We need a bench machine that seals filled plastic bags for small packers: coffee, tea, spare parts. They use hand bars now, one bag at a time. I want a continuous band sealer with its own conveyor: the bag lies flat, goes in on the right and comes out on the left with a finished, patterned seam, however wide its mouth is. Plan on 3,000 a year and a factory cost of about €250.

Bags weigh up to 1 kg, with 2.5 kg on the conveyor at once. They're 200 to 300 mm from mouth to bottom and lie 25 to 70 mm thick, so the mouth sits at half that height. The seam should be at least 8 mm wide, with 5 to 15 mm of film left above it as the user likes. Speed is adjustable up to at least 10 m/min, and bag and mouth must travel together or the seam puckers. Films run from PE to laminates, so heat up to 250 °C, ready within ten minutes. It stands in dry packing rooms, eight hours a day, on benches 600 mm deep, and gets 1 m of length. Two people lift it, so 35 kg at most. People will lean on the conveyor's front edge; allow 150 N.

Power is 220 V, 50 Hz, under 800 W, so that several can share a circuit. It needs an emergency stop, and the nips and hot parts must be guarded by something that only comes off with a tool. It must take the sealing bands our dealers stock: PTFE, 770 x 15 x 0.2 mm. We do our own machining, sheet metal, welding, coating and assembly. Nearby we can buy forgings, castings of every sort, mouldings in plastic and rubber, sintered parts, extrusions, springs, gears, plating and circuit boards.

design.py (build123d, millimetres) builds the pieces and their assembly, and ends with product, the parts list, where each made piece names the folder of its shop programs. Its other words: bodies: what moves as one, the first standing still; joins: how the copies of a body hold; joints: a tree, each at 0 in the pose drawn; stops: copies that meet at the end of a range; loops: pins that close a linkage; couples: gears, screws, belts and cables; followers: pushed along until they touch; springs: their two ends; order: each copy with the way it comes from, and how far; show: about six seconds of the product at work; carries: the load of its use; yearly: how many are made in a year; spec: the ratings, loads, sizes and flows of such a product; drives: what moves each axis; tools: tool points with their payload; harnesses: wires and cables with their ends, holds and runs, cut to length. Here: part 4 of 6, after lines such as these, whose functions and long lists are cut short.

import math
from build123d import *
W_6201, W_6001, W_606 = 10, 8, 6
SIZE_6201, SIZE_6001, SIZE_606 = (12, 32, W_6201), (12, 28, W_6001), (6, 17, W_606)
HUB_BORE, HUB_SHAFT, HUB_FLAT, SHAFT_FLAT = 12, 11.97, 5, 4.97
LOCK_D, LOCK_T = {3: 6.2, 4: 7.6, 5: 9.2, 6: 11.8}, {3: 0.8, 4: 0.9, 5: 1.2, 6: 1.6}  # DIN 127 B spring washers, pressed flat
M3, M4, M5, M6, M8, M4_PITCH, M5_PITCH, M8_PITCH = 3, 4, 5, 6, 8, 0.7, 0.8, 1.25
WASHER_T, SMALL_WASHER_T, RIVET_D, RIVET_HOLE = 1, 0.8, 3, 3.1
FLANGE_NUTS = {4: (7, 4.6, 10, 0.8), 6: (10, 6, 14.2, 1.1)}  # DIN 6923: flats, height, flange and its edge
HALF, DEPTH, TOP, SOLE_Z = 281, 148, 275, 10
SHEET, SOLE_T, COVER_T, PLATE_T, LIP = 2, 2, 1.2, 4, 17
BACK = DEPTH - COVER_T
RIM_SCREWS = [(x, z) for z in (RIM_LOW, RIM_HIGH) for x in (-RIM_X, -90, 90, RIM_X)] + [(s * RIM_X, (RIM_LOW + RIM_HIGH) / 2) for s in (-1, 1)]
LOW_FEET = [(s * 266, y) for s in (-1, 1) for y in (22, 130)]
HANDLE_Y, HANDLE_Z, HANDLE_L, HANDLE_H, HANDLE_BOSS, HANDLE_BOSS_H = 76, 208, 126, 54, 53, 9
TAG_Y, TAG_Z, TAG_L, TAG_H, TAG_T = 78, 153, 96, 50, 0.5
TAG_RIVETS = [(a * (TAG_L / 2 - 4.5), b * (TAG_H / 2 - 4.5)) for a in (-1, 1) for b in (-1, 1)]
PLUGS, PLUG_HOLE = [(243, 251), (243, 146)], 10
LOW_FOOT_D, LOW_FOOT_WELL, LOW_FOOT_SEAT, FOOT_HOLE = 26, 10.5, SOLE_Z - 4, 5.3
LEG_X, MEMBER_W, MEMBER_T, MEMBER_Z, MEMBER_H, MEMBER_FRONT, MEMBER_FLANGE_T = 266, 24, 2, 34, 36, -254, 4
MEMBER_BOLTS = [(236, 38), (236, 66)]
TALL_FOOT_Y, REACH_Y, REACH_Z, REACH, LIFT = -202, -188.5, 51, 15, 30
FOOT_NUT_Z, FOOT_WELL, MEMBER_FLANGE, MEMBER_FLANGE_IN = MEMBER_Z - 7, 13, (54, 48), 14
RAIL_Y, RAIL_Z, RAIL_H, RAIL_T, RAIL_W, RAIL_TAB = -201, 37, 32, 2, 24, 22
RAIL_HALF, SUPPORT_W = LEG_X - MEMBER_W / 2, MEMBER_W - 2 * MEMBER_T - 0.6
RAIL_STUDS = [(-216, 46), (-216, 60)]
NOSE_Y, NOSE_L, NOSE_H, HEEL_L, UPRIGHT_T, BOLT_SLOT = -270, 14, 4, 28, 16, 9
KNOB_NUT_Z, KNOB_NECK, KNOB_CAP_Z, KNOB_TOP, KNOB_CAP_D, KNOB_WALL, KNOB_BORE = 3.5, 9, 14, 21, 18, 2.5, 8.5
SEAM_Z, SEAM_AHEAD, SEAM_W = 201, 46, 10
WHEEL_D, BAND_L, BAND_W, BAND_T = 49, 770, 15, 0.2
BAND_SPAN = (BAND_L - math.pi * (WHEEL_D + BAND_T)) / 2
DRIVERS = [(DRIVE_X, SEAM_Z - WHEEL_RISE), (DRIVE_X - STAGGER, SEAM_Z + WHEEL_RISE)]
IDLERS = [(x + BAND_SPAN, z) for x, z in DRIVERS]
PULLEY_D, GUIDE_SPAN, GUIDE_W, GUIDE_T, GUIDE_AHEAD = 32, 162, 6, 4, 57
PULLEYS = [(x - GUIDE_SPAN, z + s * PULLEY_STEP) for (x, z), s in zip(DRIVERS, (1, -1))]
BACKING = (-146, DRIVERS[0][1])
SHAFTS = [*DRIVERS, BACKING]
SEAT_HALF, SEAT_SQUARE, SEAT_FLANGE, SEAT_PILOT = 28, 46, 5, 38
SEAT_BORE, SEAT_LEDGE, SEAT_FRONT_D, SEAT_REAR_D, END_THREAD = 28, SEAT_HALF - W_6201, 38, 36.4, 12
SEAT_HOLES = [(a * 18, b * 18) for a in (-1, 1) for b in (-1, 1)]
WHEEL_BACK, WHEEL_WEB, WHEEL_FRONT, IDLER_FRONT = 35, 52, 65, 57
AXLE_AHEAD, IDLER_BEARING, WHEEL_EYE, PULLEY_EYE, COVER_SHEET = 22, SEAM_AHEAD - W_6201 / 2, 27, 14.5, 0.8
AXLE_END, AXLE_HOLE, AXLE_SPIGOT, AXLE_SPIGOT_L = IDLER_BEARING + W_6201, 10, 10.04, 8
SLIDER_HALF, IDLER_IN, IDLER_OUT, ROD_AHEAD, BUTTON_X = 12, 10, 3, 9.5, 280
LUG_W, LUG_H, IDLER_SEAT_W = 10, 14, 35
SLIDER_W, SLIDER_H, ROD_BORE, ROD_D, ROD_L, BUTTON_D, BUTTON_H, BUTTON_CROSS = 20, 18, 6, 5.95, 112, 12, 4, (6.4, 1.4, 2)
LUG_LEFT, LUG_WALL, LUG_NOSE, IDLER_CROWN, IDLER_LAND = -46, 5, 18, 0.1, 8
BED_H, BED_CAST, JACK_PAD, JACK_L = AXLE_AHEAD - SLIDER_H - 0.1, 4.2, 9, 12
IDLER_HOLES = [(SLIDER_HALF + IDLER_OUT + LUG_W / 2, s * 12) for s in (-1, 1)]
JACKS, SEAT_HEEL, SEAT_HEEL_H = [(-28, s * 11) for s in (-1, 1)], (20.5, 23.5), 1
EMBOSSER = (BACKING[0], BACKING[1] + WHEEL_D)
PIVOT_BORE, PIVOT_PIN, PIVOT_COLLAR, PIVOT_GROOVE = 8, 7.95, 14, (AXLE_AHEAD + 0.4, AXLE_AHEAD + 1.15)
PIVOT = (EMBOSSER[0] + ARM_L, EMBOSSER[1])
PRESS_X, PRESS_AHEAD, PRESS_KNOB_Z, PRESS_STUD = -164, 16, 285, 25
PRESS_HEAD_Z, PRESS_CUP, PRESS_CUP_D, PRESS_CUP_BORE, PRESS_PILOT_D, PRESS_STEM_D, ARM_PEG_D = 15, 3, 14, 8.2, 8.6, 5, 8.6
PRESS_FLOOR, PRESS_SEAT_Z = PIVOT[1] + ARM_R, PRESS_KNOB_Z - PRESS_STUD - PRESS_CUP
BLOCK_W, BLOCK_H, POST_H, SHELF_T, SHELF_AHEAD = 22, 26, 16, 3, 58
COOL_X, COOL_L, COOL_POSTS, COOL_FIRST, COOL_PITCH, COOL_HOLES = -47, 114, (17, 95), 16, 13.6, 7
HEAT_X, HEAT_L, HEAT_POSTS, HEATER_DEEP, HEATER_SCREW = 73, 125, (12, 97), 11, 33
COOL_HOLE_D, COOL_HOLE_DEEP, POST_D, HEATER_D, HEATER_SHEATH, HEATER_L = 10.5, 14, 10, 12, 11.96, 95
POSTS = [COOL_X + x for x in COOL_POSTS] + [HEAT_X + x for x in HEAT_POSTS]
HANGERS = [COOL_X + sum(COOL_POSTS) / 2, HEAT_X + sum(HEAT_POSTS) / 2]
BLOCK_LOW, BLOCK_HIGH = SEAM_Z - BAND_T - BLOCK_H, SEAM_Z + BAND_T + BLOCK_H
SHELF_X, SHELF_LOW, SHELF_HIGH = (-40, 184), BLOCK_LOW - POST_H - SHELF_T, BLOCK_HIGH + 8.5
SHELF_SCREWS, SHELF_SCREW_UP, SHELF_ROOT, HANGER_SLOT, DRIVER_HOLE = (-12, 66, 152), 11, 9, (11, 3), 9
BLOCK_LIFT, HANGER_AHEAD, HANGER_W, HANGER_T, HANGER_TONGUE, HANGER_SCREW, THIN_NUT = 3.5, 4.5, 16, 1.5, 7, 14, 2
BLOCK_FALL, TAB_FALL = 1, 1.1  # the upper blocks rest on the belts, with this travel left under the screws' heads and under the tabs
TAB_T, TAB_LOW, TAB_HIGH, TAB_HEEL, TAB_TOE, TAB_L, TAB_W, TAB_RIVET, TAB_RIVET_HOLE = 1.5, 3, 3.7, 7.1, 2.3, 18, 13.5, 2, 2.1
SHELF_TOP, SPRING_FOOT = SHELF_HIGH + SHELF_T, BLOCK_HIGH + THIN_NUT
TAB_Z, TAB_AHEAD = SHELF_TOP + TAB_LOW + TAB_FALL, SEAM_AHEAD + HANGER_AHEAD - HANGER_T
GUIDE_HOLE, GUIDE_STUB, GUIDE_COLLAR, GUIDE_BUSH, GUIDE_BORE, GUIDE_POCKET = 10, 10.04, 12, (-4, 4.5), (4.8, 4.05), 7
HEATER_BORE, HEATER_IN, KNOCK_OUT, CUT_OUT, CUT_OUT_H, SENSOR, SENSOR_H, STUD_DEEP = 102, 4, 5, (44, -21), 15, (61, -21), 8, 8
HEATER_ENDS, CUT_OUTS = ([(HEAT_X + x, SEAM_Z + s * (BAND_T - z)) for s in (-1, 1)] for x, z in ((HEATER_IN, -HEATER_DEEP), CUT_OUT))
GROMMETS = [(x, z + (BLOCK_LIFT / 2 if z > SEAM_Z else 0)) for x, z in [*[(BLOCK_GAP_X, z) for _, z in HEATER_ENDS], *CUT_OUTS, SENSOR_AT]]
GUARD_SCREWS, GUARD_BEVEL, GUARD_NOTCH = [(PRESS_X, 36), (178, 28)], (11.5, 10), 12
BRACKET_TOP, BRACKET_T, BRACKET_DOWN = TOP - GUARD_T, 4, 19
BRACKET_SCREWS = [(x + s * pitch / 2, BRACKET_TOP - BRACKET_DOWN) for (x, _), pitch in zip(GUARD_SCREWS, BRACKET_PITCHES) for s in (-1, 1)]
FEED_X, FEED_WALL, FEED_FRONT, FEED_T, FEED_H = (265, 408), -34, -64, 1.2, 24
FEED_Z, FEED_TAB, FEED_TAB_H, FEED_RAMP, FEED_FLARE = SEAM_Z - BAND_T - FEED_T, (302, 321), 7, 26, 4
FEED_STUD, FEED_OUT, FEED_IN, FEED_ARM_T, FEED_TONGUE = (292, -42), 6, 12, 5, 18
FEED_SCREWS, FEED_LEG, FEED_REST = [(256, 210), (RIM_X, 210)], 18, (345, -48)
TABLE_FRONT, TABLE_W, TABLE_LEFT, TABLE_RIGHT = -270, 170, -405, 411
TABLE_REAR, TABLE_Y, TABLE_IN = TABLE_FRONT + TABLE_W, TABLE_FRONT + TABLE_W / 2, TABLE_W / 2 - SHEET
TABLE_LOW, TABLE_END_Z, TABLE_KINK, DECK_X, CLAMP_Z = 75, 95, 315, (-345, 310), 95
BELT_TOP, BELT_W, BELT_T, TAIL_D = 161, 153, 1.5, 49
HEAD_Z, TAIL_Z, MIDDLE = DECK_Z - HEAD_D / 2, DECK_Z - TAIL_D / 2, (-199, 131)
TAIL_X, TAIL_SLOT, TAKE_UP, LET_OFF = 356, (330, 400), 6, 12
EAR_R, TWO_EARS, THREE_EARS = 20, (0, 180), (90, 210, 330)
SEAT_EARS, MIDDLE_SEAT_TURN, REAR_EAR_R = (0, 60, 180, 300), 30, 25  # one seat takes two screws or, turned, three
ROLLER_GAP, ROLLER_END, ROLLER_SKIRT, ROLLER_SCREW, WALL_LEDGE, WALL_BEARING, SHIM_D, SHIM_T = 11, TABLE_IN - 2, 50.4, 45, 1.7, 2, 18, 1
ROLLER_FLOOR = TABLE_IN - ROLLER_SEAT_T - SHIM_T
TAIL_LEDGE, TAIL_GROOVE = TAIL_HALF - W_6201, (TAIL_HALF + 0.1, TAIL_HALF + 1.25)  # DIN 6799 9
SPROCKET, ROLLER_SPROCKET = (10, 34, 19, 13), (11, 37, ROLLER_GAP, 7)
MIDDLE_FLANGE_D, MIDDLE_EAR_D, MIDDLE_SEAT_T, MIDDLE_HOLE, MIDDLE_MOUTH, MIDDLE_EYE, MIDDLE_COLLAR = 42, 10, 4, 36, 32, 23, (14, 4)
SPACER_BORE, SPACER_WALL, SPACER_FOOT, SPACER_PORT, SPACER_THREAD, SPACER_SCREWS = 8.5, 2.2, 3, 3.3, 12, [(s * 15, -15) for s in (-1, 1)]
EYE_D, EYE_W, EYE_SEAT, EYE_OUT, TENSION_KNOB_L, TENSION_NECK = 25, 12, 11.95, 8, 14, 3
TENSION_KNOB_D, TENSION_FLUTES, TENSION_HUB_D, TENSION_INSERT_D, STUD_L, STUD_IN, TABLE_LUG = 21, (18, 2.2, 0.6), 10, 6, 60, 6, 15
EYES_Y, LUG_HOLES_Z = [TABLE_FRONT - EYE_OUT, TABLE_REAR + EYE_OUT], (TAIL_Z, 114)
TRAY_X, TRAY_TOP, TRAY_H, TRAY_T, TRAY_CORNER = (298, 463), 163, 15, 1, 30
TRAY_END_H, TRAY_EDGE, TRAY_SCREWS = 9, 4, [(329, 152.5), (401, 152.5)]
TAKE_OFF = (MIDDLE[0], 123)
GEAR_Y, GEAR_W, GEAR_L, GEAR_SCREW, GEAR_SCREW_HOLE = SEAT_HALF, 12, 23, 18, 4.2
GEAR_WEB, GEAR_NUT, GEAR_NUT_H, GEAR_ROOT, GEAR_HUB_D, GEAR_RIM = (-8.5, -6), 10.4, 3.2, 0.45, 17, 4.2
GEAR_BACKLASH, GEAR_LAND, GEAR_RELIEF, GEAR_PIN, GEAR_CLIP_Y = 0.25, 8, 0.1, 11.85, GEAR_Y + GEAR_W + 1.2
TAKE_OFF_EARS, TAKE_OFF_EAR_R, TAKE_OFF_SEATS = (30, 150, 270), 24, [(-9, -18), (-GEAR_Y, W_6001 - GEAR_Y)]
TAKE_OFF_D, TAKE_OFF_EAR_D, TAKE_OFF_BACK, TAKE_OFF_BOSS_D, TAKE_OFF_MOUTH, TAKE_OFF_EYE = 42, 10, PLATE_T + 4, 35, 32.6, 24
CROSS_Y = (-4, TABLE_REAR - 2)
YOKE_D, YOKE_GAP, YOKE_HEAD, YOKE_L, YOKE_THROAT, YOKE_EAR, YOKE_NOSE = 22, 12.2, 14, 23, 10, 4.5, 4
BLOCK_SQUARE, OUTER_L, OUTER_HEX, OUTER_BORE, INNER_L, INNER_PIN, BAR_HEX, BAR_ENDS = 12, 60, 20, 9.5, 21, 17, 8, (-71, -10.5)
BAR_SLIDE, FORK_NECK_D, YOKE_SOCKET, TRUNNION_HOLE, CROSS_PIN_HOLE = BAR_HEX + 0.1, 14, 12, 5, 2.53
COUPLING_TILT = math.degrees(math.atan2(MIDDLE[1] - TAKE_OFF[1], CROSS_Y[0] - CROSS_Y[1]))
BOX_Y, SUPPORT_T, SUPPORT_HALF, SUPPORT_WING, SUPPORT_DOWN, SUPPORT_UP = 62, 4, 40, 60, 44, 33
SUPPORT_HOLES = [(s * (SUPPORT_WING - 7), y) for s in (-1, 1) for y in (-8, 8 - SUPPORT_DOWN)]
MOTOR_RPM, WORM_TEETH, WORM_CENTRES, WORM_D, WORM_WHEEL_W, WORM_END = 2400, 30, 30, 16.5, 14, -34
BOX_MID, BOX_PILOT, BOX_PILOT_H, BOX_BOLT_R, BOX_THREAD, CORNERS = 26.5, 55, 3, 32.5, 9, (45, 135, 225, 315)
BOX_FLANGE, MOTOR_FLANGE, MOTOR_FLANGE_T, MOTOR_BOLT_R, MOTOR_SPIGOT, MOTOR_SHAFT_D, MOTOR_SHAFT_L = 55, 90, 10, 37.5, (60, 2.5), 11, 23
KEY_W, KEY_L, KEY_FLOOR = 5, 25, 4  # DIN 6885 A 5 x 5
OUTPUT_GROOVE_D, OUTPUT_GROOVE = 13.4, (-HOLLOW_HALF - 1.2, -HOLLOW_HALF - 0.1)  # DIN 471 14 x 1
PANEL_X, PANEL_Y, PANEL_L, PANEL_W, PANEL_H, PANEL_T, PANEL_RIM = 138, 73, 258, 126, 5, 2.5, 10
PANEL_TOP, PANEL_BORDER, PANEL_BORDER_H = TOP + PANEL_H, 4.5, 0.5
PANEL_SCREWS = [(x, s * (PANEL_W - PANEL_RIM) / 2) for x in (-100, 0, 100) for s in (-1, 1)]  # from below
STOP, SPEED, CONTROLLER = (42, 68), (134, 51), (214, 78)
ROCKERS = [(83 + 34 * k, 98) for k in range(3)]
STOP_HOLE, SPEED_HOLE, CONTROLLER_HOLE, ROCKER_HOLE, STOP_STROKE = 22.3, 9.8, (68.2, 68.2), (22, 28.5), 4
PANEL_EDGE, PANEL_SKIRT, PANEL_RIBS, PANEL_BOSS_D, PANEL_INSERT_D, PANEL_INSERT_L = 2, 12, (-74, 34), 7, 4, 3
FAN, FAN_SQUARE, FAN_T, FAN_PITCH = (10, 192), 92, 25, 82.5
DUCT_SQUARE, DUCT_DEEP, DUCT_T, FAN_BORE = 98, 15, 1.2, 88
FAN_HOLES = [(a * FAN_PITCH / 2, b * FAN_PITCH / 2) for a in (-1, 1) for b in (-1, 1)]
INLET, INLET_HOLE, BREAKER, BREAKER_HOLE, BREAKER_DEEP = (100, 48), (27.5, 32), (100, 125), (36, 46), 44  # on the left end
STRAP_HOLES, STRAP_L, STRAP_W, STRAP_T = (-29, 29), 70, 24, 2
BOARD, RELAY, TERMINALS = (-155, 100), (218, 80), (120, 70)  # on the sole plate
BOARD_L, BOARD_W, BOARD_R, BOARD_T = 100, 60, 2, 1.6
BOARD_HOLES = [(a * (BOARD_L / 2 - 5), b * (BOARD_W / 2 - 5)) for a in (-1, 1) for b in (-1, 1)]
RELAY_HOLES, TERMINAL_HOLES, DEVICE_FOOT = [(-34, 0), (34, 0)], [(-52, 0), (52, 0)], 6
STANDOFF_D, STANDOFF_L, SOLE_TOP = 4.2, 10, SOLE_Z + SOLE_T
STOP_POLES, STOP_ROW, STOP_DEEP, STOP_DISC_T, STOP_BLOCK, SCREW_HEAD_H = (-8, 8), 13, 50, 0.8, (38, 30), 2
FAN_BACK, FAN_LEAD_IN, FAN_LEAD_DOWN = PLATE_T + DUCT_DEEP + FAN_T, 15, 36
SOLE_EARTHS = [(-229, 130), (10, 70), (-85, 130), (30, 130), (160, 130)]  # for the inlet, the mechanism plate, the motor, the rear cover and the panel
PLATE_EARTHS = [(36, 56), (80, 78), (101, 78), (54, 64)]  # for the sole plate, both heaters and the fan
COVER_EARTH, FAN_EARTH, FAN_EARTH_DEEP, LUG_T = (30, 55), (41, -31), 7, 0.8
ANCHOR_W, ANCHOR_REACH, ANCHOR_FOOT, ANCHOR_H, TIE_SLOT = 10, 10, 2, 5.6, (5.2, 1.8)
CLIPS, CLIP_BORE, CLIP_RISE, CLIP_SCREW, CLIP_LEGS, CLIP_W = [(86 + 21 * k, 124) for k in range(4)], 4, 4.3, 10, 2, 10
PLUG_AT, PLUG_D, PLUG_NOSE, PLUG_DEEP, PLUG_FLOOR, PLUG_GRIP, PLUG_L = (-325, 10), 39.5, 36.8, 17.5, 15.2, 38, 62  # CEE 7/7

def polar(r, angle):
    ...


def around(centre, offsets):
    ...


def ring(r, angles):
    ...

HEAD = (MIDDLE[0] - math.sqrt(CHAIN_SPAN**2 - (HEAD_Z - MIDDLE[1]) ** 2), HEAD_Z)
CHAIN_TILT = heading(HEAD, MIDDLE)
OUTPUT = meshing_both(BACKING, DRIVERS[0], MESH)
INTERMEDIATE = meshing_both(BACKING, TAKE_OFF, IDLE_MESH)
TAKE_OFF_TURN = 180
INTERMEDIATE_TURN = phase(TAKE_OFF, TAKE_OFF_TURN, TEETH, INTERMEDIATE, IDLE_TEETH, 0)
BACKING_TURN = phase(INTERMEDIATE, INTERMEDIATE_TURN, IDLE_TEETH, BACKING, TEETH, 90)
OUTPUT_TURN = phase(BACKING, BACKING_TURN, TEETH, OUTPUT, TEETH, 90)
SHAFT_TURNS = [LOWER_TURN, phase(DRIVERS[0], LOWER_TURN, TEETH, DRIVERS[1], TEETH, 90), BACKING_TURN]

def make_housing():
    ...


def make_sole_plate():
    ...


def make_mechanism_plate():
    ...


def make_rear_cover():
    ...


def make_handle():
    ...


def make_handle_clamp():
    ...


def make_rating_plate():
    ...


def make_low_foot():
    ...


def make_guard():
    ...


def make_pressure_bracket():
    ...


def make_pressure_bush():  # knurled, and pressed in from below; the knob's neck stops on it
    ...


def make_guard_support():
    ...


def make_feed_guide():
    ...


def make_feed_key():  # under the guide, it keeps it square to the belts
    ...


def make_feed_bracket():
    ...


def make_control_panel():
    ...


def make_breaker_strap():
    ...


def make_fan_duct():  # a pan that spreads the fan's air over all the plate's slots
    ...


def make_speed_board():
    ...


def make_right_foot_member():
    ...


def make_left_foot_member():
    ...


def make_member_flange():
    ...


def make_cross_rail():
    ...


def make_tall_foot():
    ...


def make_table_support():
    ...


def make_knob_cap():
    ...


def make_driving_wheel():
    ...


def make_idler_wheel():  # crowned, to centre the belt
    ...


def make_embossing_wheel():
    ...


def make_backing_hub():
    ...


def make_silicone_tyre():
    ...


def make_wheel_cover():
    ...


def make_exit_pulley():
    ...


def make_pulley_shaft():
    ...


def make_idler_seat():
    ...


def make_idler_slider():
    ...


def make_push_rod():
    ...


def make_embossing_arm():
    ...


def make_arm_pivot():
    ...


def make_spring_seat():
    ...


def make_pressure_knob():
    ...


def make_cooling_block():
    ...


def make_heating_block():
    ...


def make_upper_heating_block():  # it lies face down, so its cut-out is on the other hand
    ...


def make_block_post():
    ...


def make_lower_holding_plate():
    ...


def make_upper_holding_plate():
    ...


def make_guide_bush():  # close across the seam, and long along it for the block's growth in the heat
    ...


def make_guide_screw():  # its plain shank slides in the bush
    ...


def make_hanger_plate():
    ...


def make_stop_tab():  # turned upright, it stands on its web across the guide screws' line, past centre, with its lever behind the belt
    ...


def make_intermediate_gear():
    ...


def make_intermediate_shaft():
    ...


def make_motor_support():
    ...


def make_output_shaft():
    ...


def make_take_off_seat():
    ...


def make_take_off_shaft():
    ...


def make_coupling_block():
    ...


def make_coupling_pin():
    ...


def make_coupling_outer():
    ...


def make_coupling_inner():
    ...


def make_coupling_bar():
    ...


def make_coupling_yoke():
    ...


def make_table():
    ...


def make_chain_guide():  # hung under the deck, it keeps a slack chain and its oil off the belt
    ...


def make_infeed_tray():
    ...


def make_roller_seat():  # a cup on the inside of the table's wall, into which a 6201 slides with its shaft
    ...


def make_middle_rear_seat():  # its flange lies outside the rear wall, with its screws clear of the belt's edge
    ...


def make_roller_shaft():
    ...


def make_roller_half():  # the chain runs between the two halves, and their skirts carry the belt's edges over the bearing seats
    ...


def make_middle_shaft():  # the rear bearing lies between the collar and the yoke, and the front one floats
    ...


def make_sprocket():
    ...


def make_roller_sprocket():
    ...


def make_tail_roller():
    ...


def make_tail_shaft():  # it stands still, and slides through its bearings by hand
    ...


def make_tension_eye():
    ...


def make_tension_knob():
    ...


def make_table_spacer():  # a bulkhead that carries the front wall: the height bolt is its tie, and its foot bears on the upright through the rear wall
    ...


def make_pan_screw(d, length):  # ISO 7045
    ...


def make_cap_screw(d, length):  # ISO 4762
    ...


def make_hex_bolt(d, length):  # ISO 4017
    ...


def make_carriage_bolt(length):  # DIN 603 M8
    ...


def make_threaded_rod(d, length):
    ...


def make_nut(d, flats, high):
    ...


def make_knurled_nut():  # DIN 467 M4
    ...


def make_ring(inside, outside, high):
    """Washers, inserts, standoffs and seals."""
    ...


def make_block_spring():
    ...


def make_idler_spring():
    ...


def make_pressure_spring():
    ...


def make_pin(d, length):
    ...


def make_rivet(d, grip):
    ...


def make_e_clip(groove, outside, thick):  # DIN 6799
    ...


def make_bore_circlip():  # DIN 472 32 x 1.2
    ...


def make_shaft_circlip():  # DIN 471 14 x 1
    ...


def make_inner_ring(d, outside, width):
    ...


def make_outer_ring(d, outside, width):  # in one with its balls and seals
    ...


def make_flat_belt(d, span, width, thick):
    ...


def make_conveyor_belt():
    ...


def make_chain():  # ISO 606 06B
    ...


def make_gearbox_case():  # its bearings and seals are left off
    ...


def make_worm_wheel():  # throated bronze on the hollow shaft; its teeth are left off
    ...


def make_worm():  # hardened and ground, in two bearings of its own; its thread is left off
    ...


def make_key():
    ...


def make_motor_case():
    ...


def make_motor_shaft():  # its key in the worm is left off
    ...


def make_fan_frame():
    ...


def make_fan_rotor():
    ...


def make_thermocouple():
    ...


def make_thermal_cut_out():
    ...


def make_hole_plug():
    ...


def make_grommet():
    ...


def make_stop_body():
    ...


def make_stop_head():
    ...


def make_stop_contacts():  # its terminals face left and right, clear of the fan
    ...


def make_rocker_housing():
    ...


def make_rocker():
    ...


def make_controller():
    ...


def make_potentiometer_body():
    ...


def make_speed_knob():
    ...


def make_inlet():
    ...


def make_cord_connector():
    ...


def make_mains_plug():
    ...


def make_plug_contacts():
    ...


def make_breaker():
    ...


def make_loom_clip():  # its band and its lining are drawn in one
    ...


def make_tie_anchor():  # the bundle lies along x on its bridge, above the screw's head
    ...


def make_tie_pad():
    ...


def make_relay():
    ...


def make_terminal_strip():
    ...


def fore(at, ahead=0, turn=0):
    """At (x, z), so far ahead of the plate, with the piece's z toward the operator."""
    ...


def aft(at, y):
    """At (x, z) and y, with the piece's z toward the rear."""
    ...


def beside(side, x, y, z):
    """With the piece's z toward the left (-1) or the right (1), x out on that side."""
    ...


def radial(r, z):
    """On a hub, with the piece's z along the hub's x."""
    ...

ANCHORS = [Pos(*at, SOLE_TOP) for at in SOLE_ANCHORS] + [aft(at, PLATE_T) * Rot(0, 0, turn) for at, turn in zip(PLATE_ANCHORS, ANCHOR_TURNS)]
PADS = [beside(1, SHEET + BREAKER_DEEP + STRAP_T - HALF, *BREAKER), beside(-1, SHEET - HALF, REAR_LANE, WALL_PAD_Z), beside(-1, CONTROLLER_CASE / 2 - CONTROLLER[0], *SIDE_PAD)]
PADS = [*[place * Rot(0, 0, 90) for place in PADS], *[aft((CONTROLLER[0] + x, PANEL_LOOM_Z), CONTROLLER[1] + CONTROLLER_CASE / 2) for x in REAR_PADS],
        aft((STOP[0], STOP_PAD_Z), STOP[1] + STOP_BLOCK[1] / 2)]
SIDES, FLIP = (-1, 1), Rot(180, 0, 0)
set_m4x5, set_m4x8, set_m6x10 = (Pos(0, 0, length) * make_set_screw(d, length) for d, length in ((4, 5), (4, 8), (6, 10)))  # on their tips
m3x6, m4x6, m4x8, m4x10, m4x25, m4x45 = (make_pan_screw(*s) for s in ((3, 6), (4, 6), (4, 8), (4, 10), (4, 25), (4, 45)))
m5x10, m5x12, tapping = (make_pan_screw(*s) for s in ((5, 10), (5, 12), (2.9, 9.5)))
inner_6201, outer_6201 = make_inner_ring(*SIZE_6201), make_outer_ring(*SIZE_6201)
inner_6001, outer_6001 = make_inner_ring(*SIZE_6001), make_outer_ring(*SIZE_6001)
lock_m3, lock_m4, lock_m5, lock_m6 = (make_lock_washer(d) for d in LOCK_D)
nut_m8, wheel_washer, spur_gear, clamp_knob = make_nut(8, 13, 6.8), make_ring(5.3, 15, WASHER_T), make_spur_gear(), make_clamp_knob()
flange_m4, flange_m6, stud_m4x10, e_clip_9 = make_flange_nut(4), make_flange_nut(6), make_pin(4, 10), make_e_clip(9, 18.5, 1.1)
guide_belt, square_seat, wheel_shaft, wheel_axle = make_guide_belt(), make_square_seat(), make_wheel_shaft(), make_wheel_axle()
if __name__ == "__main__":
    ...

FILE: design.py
    handles = [beside(s, HALF, HANDLE_Y, HANDLE_Z) for s in SIDES]
    clamps = [h * Pos(s * HANDLE_BOSS, 0, -SHEET) * FLIP for h in handles for s in SIDES]
    tag, fan = beside(1, HALF, TAG_Y, TAG_Z), fore(FAN, -PLATE_T - DUCT_DEEP)
    breaker = beside(-1, HALF - SHEET, *BREAKER)
    knobs = [fore((s * LEG_X, CLAMP_Z), -TABLE_FRONT, 15) for s in SIDES] + [beside(s, LEG_X + MEMBER_W / 2, REACH_Y, REACH_Z) for s in SIDES]
    free_wheels = [*IDLERS, EMBOSSER]
    wheel_ends = [fore(at, WHEEL_WEB + under) for at, under in zip(SHAFTS, (WASHER_T, WASHER_T, COVER_SHEET))]
    tray_sides = [place for p in TRAY_SCREWS for place in (fore(p, TRAY_T - TABLE_FRONT), aft(p, TABLE_REAR + TRAY_T))]
    mains_plug = aft((PLUG_AT[0], PLUG_D / 2), PLUG_AT[1])
    coolers, heaters = ([Pos(x, -SEAM_AHEAD, SEAM_Z - BAND_T), Pos(x, -SEAM_AHEAD, SEAM_Z + BAND_T) * FLIP] for x in (COOL_X, HEAT_X))
    support, box = fore(OUTPUT, -BOX_Y), fore(OUTPUT, -BOX_Y - BOX_MID)
    output, worm = box * Rot(0, 0, OUTPUT_TURN), box * Pos(0, -WORM_CENTRES) * Rot(0, 90, 0)
    gears = [fore(at, -GEAR_Y, turn) for at, turn in zip([*SHAFTS, TAKE_OFF, OUTPUT], [*SHAFT_TURNS, TAKE_OFF_TURN, OUTPUT_TURN])]
    take_off_bearings = [-TAKE_OFF_SEATS[0][1] - W_6001, -TAKE_OFF_SEATS[1][1]]
    crosses = [fore(at, -y) * Rot(-COUPLING_TILT, 0, 0) for at, y in zip((TAKE_OFF, MIDDLE), CROSS_Y)]
    yoke = fore(MIDDLE, -CROSS_Y[1]) * FLIP
    head_roller, tail = fore(HEAD, -TABLE_Y, CHAIN_TILT), fore((TAIL_X, TAIL_Z), -TABLE_Y)
    halves, middle_sprocket = [head_roller, head_roller * FLIP], fore(MIDDLE, -TABLE_Y, CHAIN_TILT)
    wall_seats = [aft(HEAD, TABLE_FRONT + SHEET), fore(HEAD, SHEET - TABLE_REAR), aft(MIDDLE, TABLE_FRONT + SHEET)]
    ears = [place * Pos(*p, -SHEET) * FLIP for place, angles in zip(wall_seats, (TWO_EARS, TWO_EARS, THREE_EARS)) for p in ring(EAR_R, angles)]
    ears += [aft(p, TABLE_REAR + MIDDLE_SEAT_T) for p in around(MIDDLE, ring(REAR_EAR_R, TWO_EARS))]
    rockers = [Pos(*at, PANEL_TOP) * Rot(0, 0, 90) for at in ROCKERS]
    earths = [Pos(*at, SOLE_TOP) for at in SOLE_EARTHS] + [aft(at, PLATE_T) for at in PLATE_EARTHS] + [aft(*around(FAN, [FAN_EARTH]), FAN_BACK)]
    lugs = [*earths, fore(COVER_EARTH, -BACK, 180)]
    clips = [aft(at, PLATE_T) * Rot(0, 0, 180) for at in CLIPS]

    assembly = Compound(children=[
        Location() * make_housing(),  # Housing-1
        Pos(0, 0, SOLE_Z) * make_sole_plate(),  # Sole plate-1
        fore((0, 0)) * make_mechanism_plate(),  # Mechanism plate-1
        *[fore(p) * m4x8 for p in RIM_SCREWS],  # Plate screw
        aft((0, 0), BACK) * make_rear_cover(),  # Rear cover-1
        *[aft(p, DEPTH) * m4x6 for p in RIM_SCREWS],  # Cover screw
        *[Pos(*p) * make_low_foot() for p in LOW_FEET],  # Low foot
        *[Pos(*p, LOW_FOOT_SEAT) * FLIP * m4x8 for p in LOW_FEET],  # Low foot screw
        *[place * make_handle() for place in handles],  # Handle
        *[place * make_handle_clamp() for place in clamps],  # Handle clamp
        *[place * Pos(0, 0, HANDLE_BOSS_H) * tapping for place in clamps],  # Handle screw
        tag * make_rating_plate(),  # Rating plate-1
        *[tag * Pos(*p, TAG_T) * make_rivet(RIVET_D, TAG_T + SHEET) for p in TAG_RIVETS],  # Plate rivet
        Location() * make_guard(),  # Guard-1
        Pos(PRESS_X, 0, BRACKET_TOP) * make_pressure_bracket(),  # Pressure bracket-1
        Pos(PRESS_X, -PRESS_AHEAD, BRACKET_TOP) * make_pressure_bush(),  # Pressure bush-1
        Pos(GUARD_SCREWS[1][0], 0, BRACKET_TOP) * make_guard_support(),  # Guard support-1
        *[fore(p, BRACKET_T) * m4x8 for p in BRACKET_SCREWS],  # Bracket screw
        *[Pos(x, -ahead, TOP) * make_ring(4.3, 12, WASHER_T) for x, ahead in GUARD_SCREWS],  # Guard washer
        *[Pos(x, -ahead, TOP + WASHER_T) * m4x8 for x, ahead in GUARD_SCREWS],  # Guard screw
        *[fore(p) * make_hole_plug() for p in PLUGS],  # Hole plug
        *[fore(p) * make_grommet() for p in GROMMETS],  # Grommet
        Pos(0, 0, FEED_Z) * make_feed_bracket(),  # Feed bracket-1
        *[fore(p, FEED_ARM_T) * lock_m4 for p in FEED_SCREWS],  # Feed bracket lock washer
        *[fore(p, FEED_ARM_T + LOCK_T[4]) * m4x10 for p in FEED_SCREWS],  # Feed bracket screw
        Pos(0, 0, FEED_Z) * make_feed_guide(),  # Feed guide-1
        Pos(FEED_STUD[0], 0, FEED_Z) * make_feed_key(),  # Feed key-1
        Pos(*FEED_STUD, FEED_Z + FEED_T) * FLIP * make_pin(4, 12),  # Feed stud-1
        Pos(*FEED_STUD, FEED_Z - FEED_ARM_T) * FLIP * make_ring(4.3, 12, WASHER_T),  # Feed washer-1
        Pos(*FEED_STUD, FEED_Z - FEED_ARM_T - WASHER_T) * FLIP * make_knurled_nut(),  # Feed nut-1

        Pos(-LEG_X, 0, MEMBER_Z) * make_left_foot_member(),  # Left foot member-1
        Pos(LEG_X, 0, MEMBER_Z) * make_right_foot_member(),  # Right foot member-1
        *[fore((s * LEG_X, MEMBER_Z + MEMBER_H / 2), MEMBER_FLANGE_T / 2) * Rot(0, 90 - 90 * s, 0) * make_member_flange() for s in SIDES],  # Member flange
        *[fore((s * x, z), MEMBER_FLANGE_T) * lock_m6 for s in SIDES for x, z in MEMBER_BOLTS],  # Member lock washer
        *[fore((s * x, z), MEMBER_FLANGE_T + LOCK_T[6]) * make_cap_screw(6, 16) for s in SIDES for x, z in MEMBER_BOLTS],  # Member screw
        *[aft((s * x, z), PLATE_T) * flange_m6 for s in SIDES for x, z in MEMBER_BOLTS],  # Member nut
        Pos(0, RAIL_Y, RAIL_Z) * make_cross_rail(),  # Cross rail-1
        *[beside(s, RAIL_HALF + MEMBER_T, y, z) * FLIP * stud_m4x10 for s in SIDES for y, z in RAIL_STUDS],  # Rail stud
        *[beside(s, RAIL_HALF - RAIL_T, y, z) * FLIP * flange_m4 for s in SIDES for y, z in RAIL_STUDS],  # Rail nut
        *[Pos(s * LEG_X, TALL_FOOT_Y) * make_tall_foot() for s in SIDES],  # Tall foot
        *[Pos(s * LEG_X, TALL_FOOT_Y, MEMBER_Z + MEMBER_T) * FLIP * make_pin(5, 15) for s in SIDES],  # Foot stud
        *[Pos(s * LEG_X, TALL_FOOT_Y, FOOT_NUT_Z) * FLIP * make_nut(5, 8, 4.7) for s in SIDES],  # Foot nut
        *[Pos(s * LEG_X, 0, 0) * make_table_support() for s in SIDES],  # Table support
        *[beside(s, RAIL_HALF, REACH_Y, REACH_Z) * FLIP * make_carriage_bolt(40) for s in SIDES],  # Reach bolt
        *[aft((s * LEG_X, CLAMP_Z), TABLE_REAR + UPRIGHT_T) * make_carriage_bolt(200) for s in SIDES],  # Height bolt
        *[place * clamp_knob for place in knobs],  # Clamp knob
        *[place * Pos(0, 0, KNOB_NUT_Z) * nut_m8 for place in knobs],  # Knob nut
        *[place * Pos(0, 0, KNOB_CAP_Z) * make_knob_cap() for place in knobs],  # Knob cap

        *[fore(at) * square_seat for at in SHAFTS],  # Square seat
        *[fore(p, SEAT_FLANGE) * m4x10 for at in SHAFTS for p in around(at, SEAT_HOLES)],  # Seat screw
        *[fore(at, ahead) * outer_6201 for at in SHAFTS for ahead in (SEAT_LEDGE, -SEAT_HALF)],  # Shaft bearing outer
        *[fore(at, ahead) * inner_6201 for at in SHAFTS for ahead in (SEAT_LEDGE, -SEAT_HALF)],  # Shaft bearing inner
        *[fore(at, 0, turn) * wheel_shaft for at, turn in zip(SHAFTS, SHAFT_TURNS)],  # Wheel shaft
        *[fore(at, 0, turn) * make_driving_wheel() for at, turn in zip(DRIVERS, SHAFT_TURNS)],  # Driving wheel
        fore(BACKING, 0, BACKING_TURN) * make_backing_hub(),  # Backing hub-1
        fore(BACKING) * make_silicone_tyre(),  # Silicone tyre-1
        fore(BACKING, WHEEL_WEB) * make_wheel_cover(),  # Wheel cover-1
        *[fore(at, WHEEL_WEB) * wheel_washer for at in DRIVERS],  # Wheel washer
        *[place * lock_m5 for place in wheel_ends],  # Wheel lock washer
        *[place * Pos(0, 0, LOCK_T[5]) * m5x12 for place in wheel_ends],  # Wheel screw
        *[fore(at) * make_idler_seat() for at in IDLERS],  # Idler seat
        *[fore(p, LUG_H) * lock_m4 for at in IDLERS for p in around(at, IDLER_HOLES)],  # Idler seat lock washer
        *[fore(p, LUG_H + LOCK_T[4]) * make_pan_screw(4, 20) for at in IDLERS for p in around(at, IDLER_HOLES)],  # Idler seat screw
        *[fore(p, JACK_L) * make_cap_screw(4, JACK_L) for at in IDLERS for p in around(at, JACKS)],  # Tracking screw
        *[fore(at) * make_idler_slider() for at in IDLERS],  # Idler slider
        *[beside(1, BUTTON_X, -ROD_AHEAD, z) * make_push_rod() for _, z in IDLERS],  # Push rod
        *[Pos(x, -ROD_AHEAD, z + ROD_D / 2) * set_m4x8 for x, z in IDLERS],  # Rod set screw
        *[beside(1, x + LUG_LEFT, -ROD_AHEAD, z) * make_idler_spring() for x, z in IDLERS],  # Idler spring
        *[fore(at) * wheel_axle for at in free_wheels],  # Wheel axle
        *[fore(at) * make_idler_wheel() for at in IDLERS],  # Idler wheel
        fore(EMBOSSER) * make_embossing_wheel(),  # Embossing wheel-1
        *[fore(at, IDLER_BEARING) * outer_6201 for at in free_wheels],  # Wheel bearing outer
        *[fore(at, IDLER_BEARING) * inner_6201 for at in free_wheels],  # Wheel bearing inner
        *[fore(at, AXLE_END) * make_bore_circlip() for at in free_wheels],  # Wheel circlip
        *[fore(at, AXLE_END) * wheel_washer for at in free_wheels],  # Axle washer
        *[fore(at, AXLE_END + WASHER_T) * m5x10 for at in free_wheels],  # Axle screw
        fore(PIVOT) * make_embossing_arm(),  # Embossing arm-1
        fore(PIVOT) * make_arm_pivot(),  # Arm pivot-1
        fore(PIVOT, PIVOT_GROOVE[0], -90) * make_e_clip(6, 12, 0.7),  # Pivot clip-1
        Pos(PRESS_X, -PRESS_AHEAD, PRESS_FLOOR) * make_pressure_spring(),  # Pressure spring-1
        Pos(PRESS_X, -PRESS_AHEAD, PRESS_SEAT_Z) * make_spring_seat(),  # Spring seat-1
        Pos(PRESS_X, -PRESS_AHEAD, PRESS_KNOB_Z) * make_pressure_knob(),  # Pressure knob-1
        Pos(PRESS_X, -PRESS_AHEAD, PRESS_KNOB_Z + PRESS_HEAD_Z) * make_hex_bolt(8, PRESS_STUD + PRESS_HEAD_Z),  # Pressure screw-1
        *[fore(at) * make_pulley_shaft() for at in PULLEYS],  # Pulley shaft
        *[aft(at, PLATE_T) * nut_m8 for at in (*PULLEYS, PIVOT)],  # Shaft nut
        *[fore(at) * make_exit_pulley() for at in PULLEYS],  # Exit pulley
        *[fore(at, GUIDE_AHEAD) * make_outer_ring(*SIZE_606) for at in PULLEYS],  # Pulley bearing outer
        *[fore(at, GUIDE_AHEAD) * make_inner_ring(*SIZE_606) for at in PULLEYS],  # Pulley bearing inner
        *[fore(at, GUIDE_AHEAD + W_606) * make_ring(3.2, 9, SMALL_WASHER_T) for at in PULLEYS],  # Pulley washer
        *[fore(at, GUIDE_AHEAD + W_606 + SMALL_WASHER_T) * m3x6 for at in PULLEYS],  # Pulley screw
        *[fore(at, SEAM_AHEAD) * make_flat_belt(WHEEL_D, BAND_SPAN, BAND_W, BAND_T) for at in DRIVERS],  # Sealing belt
        *[fore(at, GUIDE_AHEAD + GUIDE_W / 2) * way * guide_belt for at, way in zip(DRIVERS, (Location(), FLIP))],  # Guide belt

        Pos(0, 0, SHELF_LOW) * make_lower_holding_plate(),  # Lower holding plate-1
        Pos(0, 0, SHELF_HIGH) * make_upper_holding_plate(),  # Upper holding plate-1
        *[fore((x, z + SHELF_SCREW_UP), SHELF_T) * m4x8 for z in (SHELF_LOW, SHELF_HIGH) for x in SHELF_SCREWS],  # Holding plate screw
        *[place * make_cooling_block() for place in coolers],  # Cooling block
        heaters[0] * make_heating_block(),  # Heating block-1
        heaters[1] * make_upper_heating_block(),  # Upper heating block-1
        *[place * radial(HEATER_IN, -HEATER_DEEP) * make_pin(HEATER_SHEATH, HEATER_L) for place in heaters],  # Cartridge heater
        *[place * Pos(HEATER_SCREW, 0, -HEATER_DEEP - HEATER_SHEATH / 2) * FLIP * set_m4x8 for place in heaters],  # Heater set screw
        heaters[0] * aft(SENSOR, BLOCK_W / 2) * make_thermocouple(),  # Thermocouple-1
        *[aft(at, BLOCK_W / 2 - SEAM_AHEAD) * make_thermal_cut_out() for at in CUT_OUTS],  # Thermal cut-out
        *[Pos(x, -SEAM_AHEAD, SHELF_LOW + SHELF_T) * make_block_post() for x in POSTS],  # Block post
        *[Pos(x, -SEAM_AHEAD, SHELF_LOW) * FLIP * m4x25 for x in POSTS],  # Post screw
        *[Pos(x, -SEAM_AHEAD, SHELF_TOP) * make_guide_bush() for x in POSTS],  # Guide bush
        *[Pos(x, -SEAM_AHEAD, SHELF_TOP + GUIDE_BUSH[1] + BLOCK_FALL) * make_guide_screw() for x in POSTS],  # Guide screw
        *[Pos(x, -SEAM_AHEAD, BLOCK_HIGH) * make_nut(4, 7, THIN_NUT) for x in POSTS],  # Thin nut
        *[Pos(x, -SEAM_AHEAD, SPRING_FOOT) * make_block_spring() for x in POSTS],  # Block spring
        *[Pos(x, -SEAM_AHEAD, BLOCK_HIGH) * make_hanger_plate() for x in HANGERS],  # Hanger plate
        *[Pos(x + HANGER_SCREW, -SEAM_AHEAD, BLOCK_HIGH + HANGER_T) * m4x8 for x in HANGERS],  # Hanger screw
        *[Pos(x, -TAB_AHEAD, TAB_Z) * make_stop_tab() for x in HANGERS],  # Stop tab
        *[fore((x, TAB_Z), TAB_AHEAD + HANGER_T) * make_rivet(TAB_RIVET, HANGER_T + TAB_T) for x in HANGERS],  # Tab rivet

        *[place * spur_gear for place in gears],  # Spur gear
        *[place * radial(GEAR_NUT - GEAR_NUT_H, -GEAR_SCREW) * make_nut(4, 7, GEAR_NUT_H) for place in gears],  # Gear nut
        *[place * radial(SHAFT_FLAT, -GEAR_SCREW) * set_m4x8 for place in gears],  # Gear set screw
        fore(INTERMEDIATE, -GEAR_Y, INTERMEDIATE_TURN) * make_intermediate_gear(),  # Intermediate gear-1
        fore(INTERMEDIATE) * make_intermediate_shaft(),  # Intermediate shaft-1
        aft(INTERMEDIATE, GEAR_CLIP_Y) * Rot(0, 0, -90) * e_clip_9,  # Gear clip-1
        fore(INTERMEDIATE) * wheel_washer,  # Axle washer-4
        fore(INTERMEDIATE, WASHER_T) * m5x10,  # Axle screw-4
        support * make_motor_support(),  # Motor support-1
        *[fore(p) * lock_m4 for p in around(OUTPUT, SUPPORT_HOLES)],  # Support lock washer
        *[fore(p, LOCK_T[4]) * m4x10 for p in around(OUTPUT, SUPPORT_HOLES)],  # Support screw
        box * make_gearbox_case(),  # Gearbox case-1
        output * make_worm_wheel(),  # Worm wheel-1
        worm * make_worm(),  # Worm-1
        worm * Pos(0, 0, BOX_FLANGE) * FLIP * make_motor_case(),  # Motor case-1
        worm * Pos(0, 0, BOX_FLANGE) * FLIP * make_motor_shaft(),  # Motor shaft-1
        *[support * Pos(*p, SUPPORT_T) * lock_m6 for p in ring(BOX_BOLT_R, CORNERS)],  # Gearbox lock washer
        *[support * Pos(*p, SUPPORT_T + LOCK_T[6]) * make_hex_bolt(6, 14) for p in ring(BOX_BOLT_R, CORNERS)],  # Gearbox screw
        output * make_output_shaft(),  # Output shaft-1
        output * radial(KEY_FLOOR, 0) * make_key(),  # Output key-1
        output * Pos(0, 0, OUTPUT_GROOVE[0]) * make_shaft_circlip(),  # Output circlip-1
        fore(TAKE_OFF) * make_take_off_seat(),  # Take-off seat-1
        *[aft(p, TAKE_OFF_BACK) * m4x8 for p in around(TAKE_OFF, ring(TAKE_OFF_EAR_R, TAKE_OFF_EARS))],  # Take-off screw
        *[aft(TAKE_OFF, y) * outer_6001 for y in take_off_bearings],  # Take-off bearing outer
        *[aft(TAKE_OFF, y) * inner_6001 for y in take_off_bearings],  # Take-off bearing inner
        fore(TAKE_OFF, -CROSS_Y[0], TAKE_OFF_TURN) * make_take_off_shaft(),  # Take-off shaft-1
        *[place * make_coupling_block() for place in crosses],  # Coupling block
        *[place * radial(0, 0) * make_coupling_pin() for place in crosses],  # Coupling pin
        *[place * Rot(90, 0, 0) * Pos(0, 0, -10) * make_pin(2.5, 20) for place in crosses],  # Cross pin
        crosses[0] * Rot(0, 0, 90) * FLIP * make_coupling_outer(),  # Coupling outer-1
        crosses[1] * Rot(0, 0, 90) * make_coupling_inner(),  # Coupling inner-1
        crosses[1] * Rot(0, 0, 90) * make_coupling_bar(),  # Coupling bar-1
        crosses[1] * radial(-7, -INNER_PIN) * make_pin(3, 14),  # Bar pin-1
        yoke * make_coupling_yoke(),  # Coupling yoke-1
        yoke * radial(-10, YOKE_SOCKET / 2 - YOKE_L) * make_pin(3, 20),  # Yoke pin-1

        Pos(0, TABLE_Y) * make_table(),  # Table-1
        Pos(0, TABLE_Y) * make_chain_guide(),  # Chain guide-1
        *[fore((s * LEG_X, CLAMP_Z), -TABLE_Y) * make_table_spacer() for s in SIDES],  # Table spacer
        *[aft(p, TABLE_REAR) * m4x10 for s in SIDES for p in around((s * LEG_X, CLAMP_Z), SPACER_SCREWS)],  # Spacer screw
        Pos(0, TABLE_Y, TRAY_TOP) * make_infeed_tray(),  # Infeed tray-1
        *[place * lock_m3 for place in tray_sides],  # Tray lock washer
        *[place * Pos(0, 0, LOCK_T[3]) * m3x6 for place in tray_sides],  # Tray screw
        *[place * Rot(0, 0, turn) * make_roller_seat() for place, turn in zip(wall_seats, (0, 0, MIDDLE_SEAT_TURN))],  # Roller seat
        fore(MIDDLE, -TABLE_REAR) * make_middle_rear_seat(),  # Middle rear seat-1
        *[place * make_ring(4.3, 12, WASHER_T) for place in ears[:4]],  # Roller seat washer
        *[place * Pos(0, 0, WASHER_T) * lock_m4 for place in ears[:4]],  # Roller seat lock washer
        *[place * Pos(0, 0, WASHER_T + LOCK_T[4]) * m4x10 for place in ears[:4]],  # Roller seat screw
        *[place * lock_m4 for place in ears[4:]],  # Middle seat lock washer
        *[place * Pos(0, 0, LOCK_T[4]) * m4x10 for place in ears[4:]],  # Middle seat screw
        *[place * Pos(0, 0, WALL_BEARING) * outer_6201 for place in wall_seats],  # Table bearing outer
        *[place * Pos(0, 0, WALL_BEARING) * inner_6201 for place in wall_seats],  # Table bearing inner
        yoke * Pos(0, 0, -YOKE_L - 8) * outer_6001,  # Middle bearing outer-1
        yoke * Pos(0, 0, -YOKE_L - 8) * inner_6001,  # Middle bearing inner-1
        fore(MIDDLE, -TABLE_Y) * make_middle_shaft(),  # Middle shaft-1
        head_roller * make_roller_shaft(),  # Roller shaft-1
        *[place * make_roller_half() for place in halves],  # Roller half
        *[place * radial(SHAFT_FLAT, ROLLER_SCREW) * set_m6x10 for place in halves],  # Roller set screw
        *[place * Pos(0, 0, ROLLER_FLOOR) * make_ring(HUB_BORE + 0.06, SHIM_D, SHIM_T) for place in halves],  # Roller shim
        head_roller * make_roller_sprocket(),  # Roller sprocket-1
        middle_sprocket * make_sprocket(),  # Sprocket-1
        head_roller * radial(SHAFT_FLAT, ROLLER_SPROCKET[-1]) * set_m4x5,  # Sprocket set screw-1
        middle_sprocket * radial(SHAFT_FLAT, SPROCKET[-1]) * set_m4x5,  # Sprocket set screw-2
        head_roller * make_chain(),  # Chain-1
        tail * make_tail_roller(),  # Tail roller-1
        tail * make_tail_shaft(),  # Tail shaft-1
        *[tail * way * Pos(0, 0, TAIL_LEDGE) * outer_6201 for way in (Location(), FLIP)],  # Tail bearing outer
        *[tail * way * Pos(0, 0, TAIL_LEDGE) * inner_6201 for way in (Location(), FLIP)],  # Tail bearing inner
        *[tail * way * Pos(0, 0, TAIL_GROOVE[0]) * Rot(0, 0, -90) * e_clip_9 for way in (Location(), Rot(0, 180, 0))],  # Tail clip
        *[fore((TAIL_X, TAIL_Z), -y) * make_tension_eye() for y in EYES_Y],  # Tension eye
        *[Pos(TAIL_X, y, TAIL_Z + EYE_SEAT / 2 + 10) * m4x10 for y in EYES_Y],  # Eye screw
        *[beside(1, TAIL_X + EYE_D / 2 - STUD_IN + STUD_L, y, TAIL_Z) * make_threaded_rod(M5, STUD_L) for y in EYES_Y],  # Tension stud
        *[beside(1, TAIL_X + EYE_D / 2, y, TAIL_Z) * make_nut(5, 8, 4.7) for y in EYES_Y],  # Stud nut
        *[beside(1, TABLE_RIGHT, y, TAIL_Z) * make_tension_knob() for y in EYES_Y],  # Tension knob
        *[beside(1, TABLE_RIGHT + TENSION_KNOB_L, y, TAIL_Z) * make_ring(M5, TENSION_INSERT_D, -TENSION_KNOB_L) for y in EYES_Y],  # Knob insert
        fore(HEAD, -TABLE_Y) * make_conveyor_belt(),  # Conveyor belt-1

        Pos(PANEL_X, PANEL_Y, TOP) * make_control_panel(),  # Control panel-1
        *[Pos(*p, TOP) * FLIP * make_ring(M3, PANEL_INSERT_D, -PANEL_INSERT_L) for p in around((PANEL_X, PANEL_Y), PANEL_SCREWS)],  # Panel insert
        *[Pos(*p, TOP - SHEET) * FLIP * make_pan_screw(3, 5) for p in around((PANEL_X, PANEL_Y), PANEL_SCREWS)],  # Panel screw
        Pos(*STOP, PANEL_TOP) * make_ring(STOP_HOLE, 55, STOP_DISC_T),  # Stop disc-1
        Pos(*STOP, PANEL_TOP + STOP_DISC_T) * make_stop_body(),  # Emergency stop body-1
        Pos(*STOP, PANEL_TOP + STOP_DISC_T) * make_stop_head(),  # Emergency stop head-1
        Pos(*STOP, PANEL_TOP - PANEL_T) * FLIP * make_ring(22, 29, 6),  # Emergency stop nut-1
        Pos(*STOP, PANEL_TOP + STOP_DISC_T) * make_stop_contacts(),  # Emergency stop contacts-1
        *[place * make_rocker_housing() for place in rockers],  # Switch housing
        *[place * make_rocker() for place in rockers],  # Switch rocker
        Pos(*CONTROLLER, PANEL_TOP) * make_controller(),  # Temperature controller-1
        Pos(*SPEED, PANEL_TOP - PANEL_T) * make_potentiometer_body(),  # Potentiometer body-1
        Pos(*SPEED, PANEL_TOP - PANEL_T - 5) * make_pin(6, 24),  # Potentiometer shaft-1
        Pos(*SPEED, PANEL_TOP) * make_nut(9.5, 12.7, 2.5),  # Potentiometer nut-1
        Pos(*SPEED, PANEL_TOP + 1) * make_speed_knob(),  # Speed knob-1
        fan * make_fan_duct(),  # Fan duct-1
        fan * make_fan_frame(),  # Fan frame-1
        fan * make_fan_rotor(),  # Fan rotor-1
        *[aft(p, FAN_BACK) * m4x45 for p in around(FAN, FAN_HOLES)],  # Fan screw
        beside(-1, HALF, *INLET) * make_inlet(),  # Mains inlet-1
        beside(-1, HALF, *INLET) * make_cord_connector(),  # Cord connector-1
        mains_plug * make_mains_plug(),  # Mains plug-1
        mains_plug * make_plug_contacts(),  # Plug contacts-1
        breaker * make_breaker(),  # Circuit breaker-1
        breaker * FLIP * make_breaker_strap(),  # Breaker strap-1
        *[breaker * Pos(x, 0, SHEET) * m4x8 for x in STRAP_HOLES],  # Strap screw
        *[breaker * FLIP * Pos(x, 0, STRAP_T) * flange_m4 for x in STRAP_HOLES],  # Strap nut
        *[Pos(*p, SOLE_Z) * make_ring(M3, STANDOFF_D, STANDOFF_L) for p in around(BOARD, BOARD_HOLES)],  # Board standoff
        Pos(*BOARD, SOLE_Z + STANDOFF_L) * make_speed_board(),  # Speed board-1
        *[Pos(*p, SOLE_Z + STANDOFF_L + BOARD_T) * m3x6 for p in around(BOARD, BOARD_HOLES)],  # Board screw
        Pos(*RELAY, SOLE_TOP) * make_relay(),  # Heater relay-1
        Pos(*TERMINALS, SOLE_TOP) * make_terminal_strip(),  # Terminal strip-1
        *[Pos(*p, SOLE_TOP + DEVICE_FOOT) * m4x10 for p in around(RELAY, RELAY_HOLES) + around(TERMINALS, TERMINAL_HOLES)],  # Device screw
        *[place * Pos(0, 0, LUG_T) * lock_m4 for place in lugs],  # Earth washer
        *[place * Pos(0, 0, LUG_T + LOCK_T[4]) * m4x6 for place in earths],  # Earth screw
        fore(COVER_EARTH, -DEPTH) * stud_m4x10,  # Earth stud-1
        lugs[-1] * Pos(0, 0, LUG_T + LOCK_T[4]) * flange_m4,  # Earth nut-1
        *[place * make_loom_clip() for place in clips],  # Loom clip
        *[place * Pos(CLIP_SCREW, 0, CLIP_LEGS) * m4x6 for place in clips],  # Clip screw
        *[place * make_tie_anchor() for place in ANCHORS],  # Tie anchor
        *[place * Pos(0, 0, ANCHOR_FOOT) * m4x6 for place in ANCHORS],  # Anchor screw
        *[place * make_tie_pad() for place in PADS],  # Tie pad
    ])


# ---------------------------------------------------------------- product

AHEAD, BEHIND, UP, DOWN, LEFT, RIGHT = [0, -1, 0], [0, 1, 0], [0, 0, 1], [0, 0, -1], [-1, 0, 0], [1, 0, 0]
COUPLING_WAY = [0, -math.cos(math.radians(COUPLING_TILT)), math.sin(math.radians(COUPLING_TILT))]
COUPLING_UP = [0, COUPLING_WAY[2], -COUPLING_WAY[1]]
CROSSES = [[x, y, z] for (x, z), y in zip((TAKE_OFF, MIDDLE), CROSS_Y)]
LEVELS, HANDS, WALLS = ((1, "lower"), (2, "upper")), ((1, "left", -1), (2, "right", 1)), ((1, "front"), (2, "rear"))
BLOCKS, SWITCHES = ((1, "cooler", "Cooling block-2"), (2, "heater", "Upper heating block-1")), ((1, "start"), (2, "heat"), (3, "fan"))
ONTO_SOLE, ONTO_PLATE = [[0, 0, 80], [0, 150, 0]], [[0, 30, 0]]  # in through the rear opening
INTO_BELT = [[DECK_X[1] + TAIL_D / 2 + 1 - TAIL_X, 0, 0], [0, 0, TAIL_D], [0, -200, 0]]  # over the front wall into the slack loop, and down between the walls
BLACK = "#1e1f23 paint"


def made(material, finish, *names, **more):
    return {name: {"folder": name.lower().replace(" ", "_").replace("-", "_"), "material": material, "finish": finish, **more} for name in names}


def bought(article, *names, **more):
    return {name: {"bought": article, **more} for name in names}


def bearings(article, *names):
    return bought(article, *[f"{name} bearing {race}" for name in names for race in ("outer", "inner")])


def lock_washers(d, grams, *names):
    return bought(f"spring lock washer M{d}, DIN 127 B, {d + 0.1} x {LOCK_D[d]} x {LOCK_T[d]}", *names, material="zinc steel", finish="zinc steel", grams=grams)


def thread(male, d, pitch, start, end):
    return [{"male": male, "d": d, "pitch": pitch, "from": [0, 0, start], "to": [0, 0, end]}]


def flange_nuts(d, pitch, grams, *names):
    return bought(f"serrated flange nut M{d}, class 8, zinc plated", *names, material="steel", finish="zinc steel", grams=grams, threads=thread(False, d, pitch, 0, FLANGE_NUTS[d][1]))


def run(name, first, last):
    return [f"{name}-{k}" for k in range(first, last + 1)]


def each(k, *names):
    return [f"{name}-{k}" for name in names]


def rings(name, k):
    return each(k, f"{name} bearing outer", f"{name} bearing inner")


def put(copies, way=None, travel=30, **more):
    return {"put": [copies] if isinstance(copies, str) else copies, **({"from": way, "travel": travel} if way else {}), **more}


def locked(name, copies, way, travel=30):
    """Spring washers, then their screws."""
    return [put([f"{name} {piece}-{k}" for k in copies], way, travel) for piece in ("lock washer", "screw")]


def unit(name, steps, way=None, travel=30, **more):
    """Built aside, then put in."""
    return [{"group": name, "steps": steps}, put("@" + name, way, travel, **more)]


def spot(at, ahead):
    return [at[0], -ahead, at[1]]


def spoke(angle):
    return spot(polar(1, angle), 0)


def joint(name, kind, on, at, axis, limits=None, **more):
    return {"name": name, "type": kind, "on": on, "moves": more.pop("moves", name), "at": at, "axis": axis, **({"range": limits} if limits else {}), **more}


def geared(follows, drive, ratio, *between, **more):
    return {"follows": follows, "drive": drive, "ratio": ratio, "between": list(between), **more}


def belted(follows, drive, belt, *between):
    return {"follows": follows, "drive": drive, "between": list(between), "belt": belt}
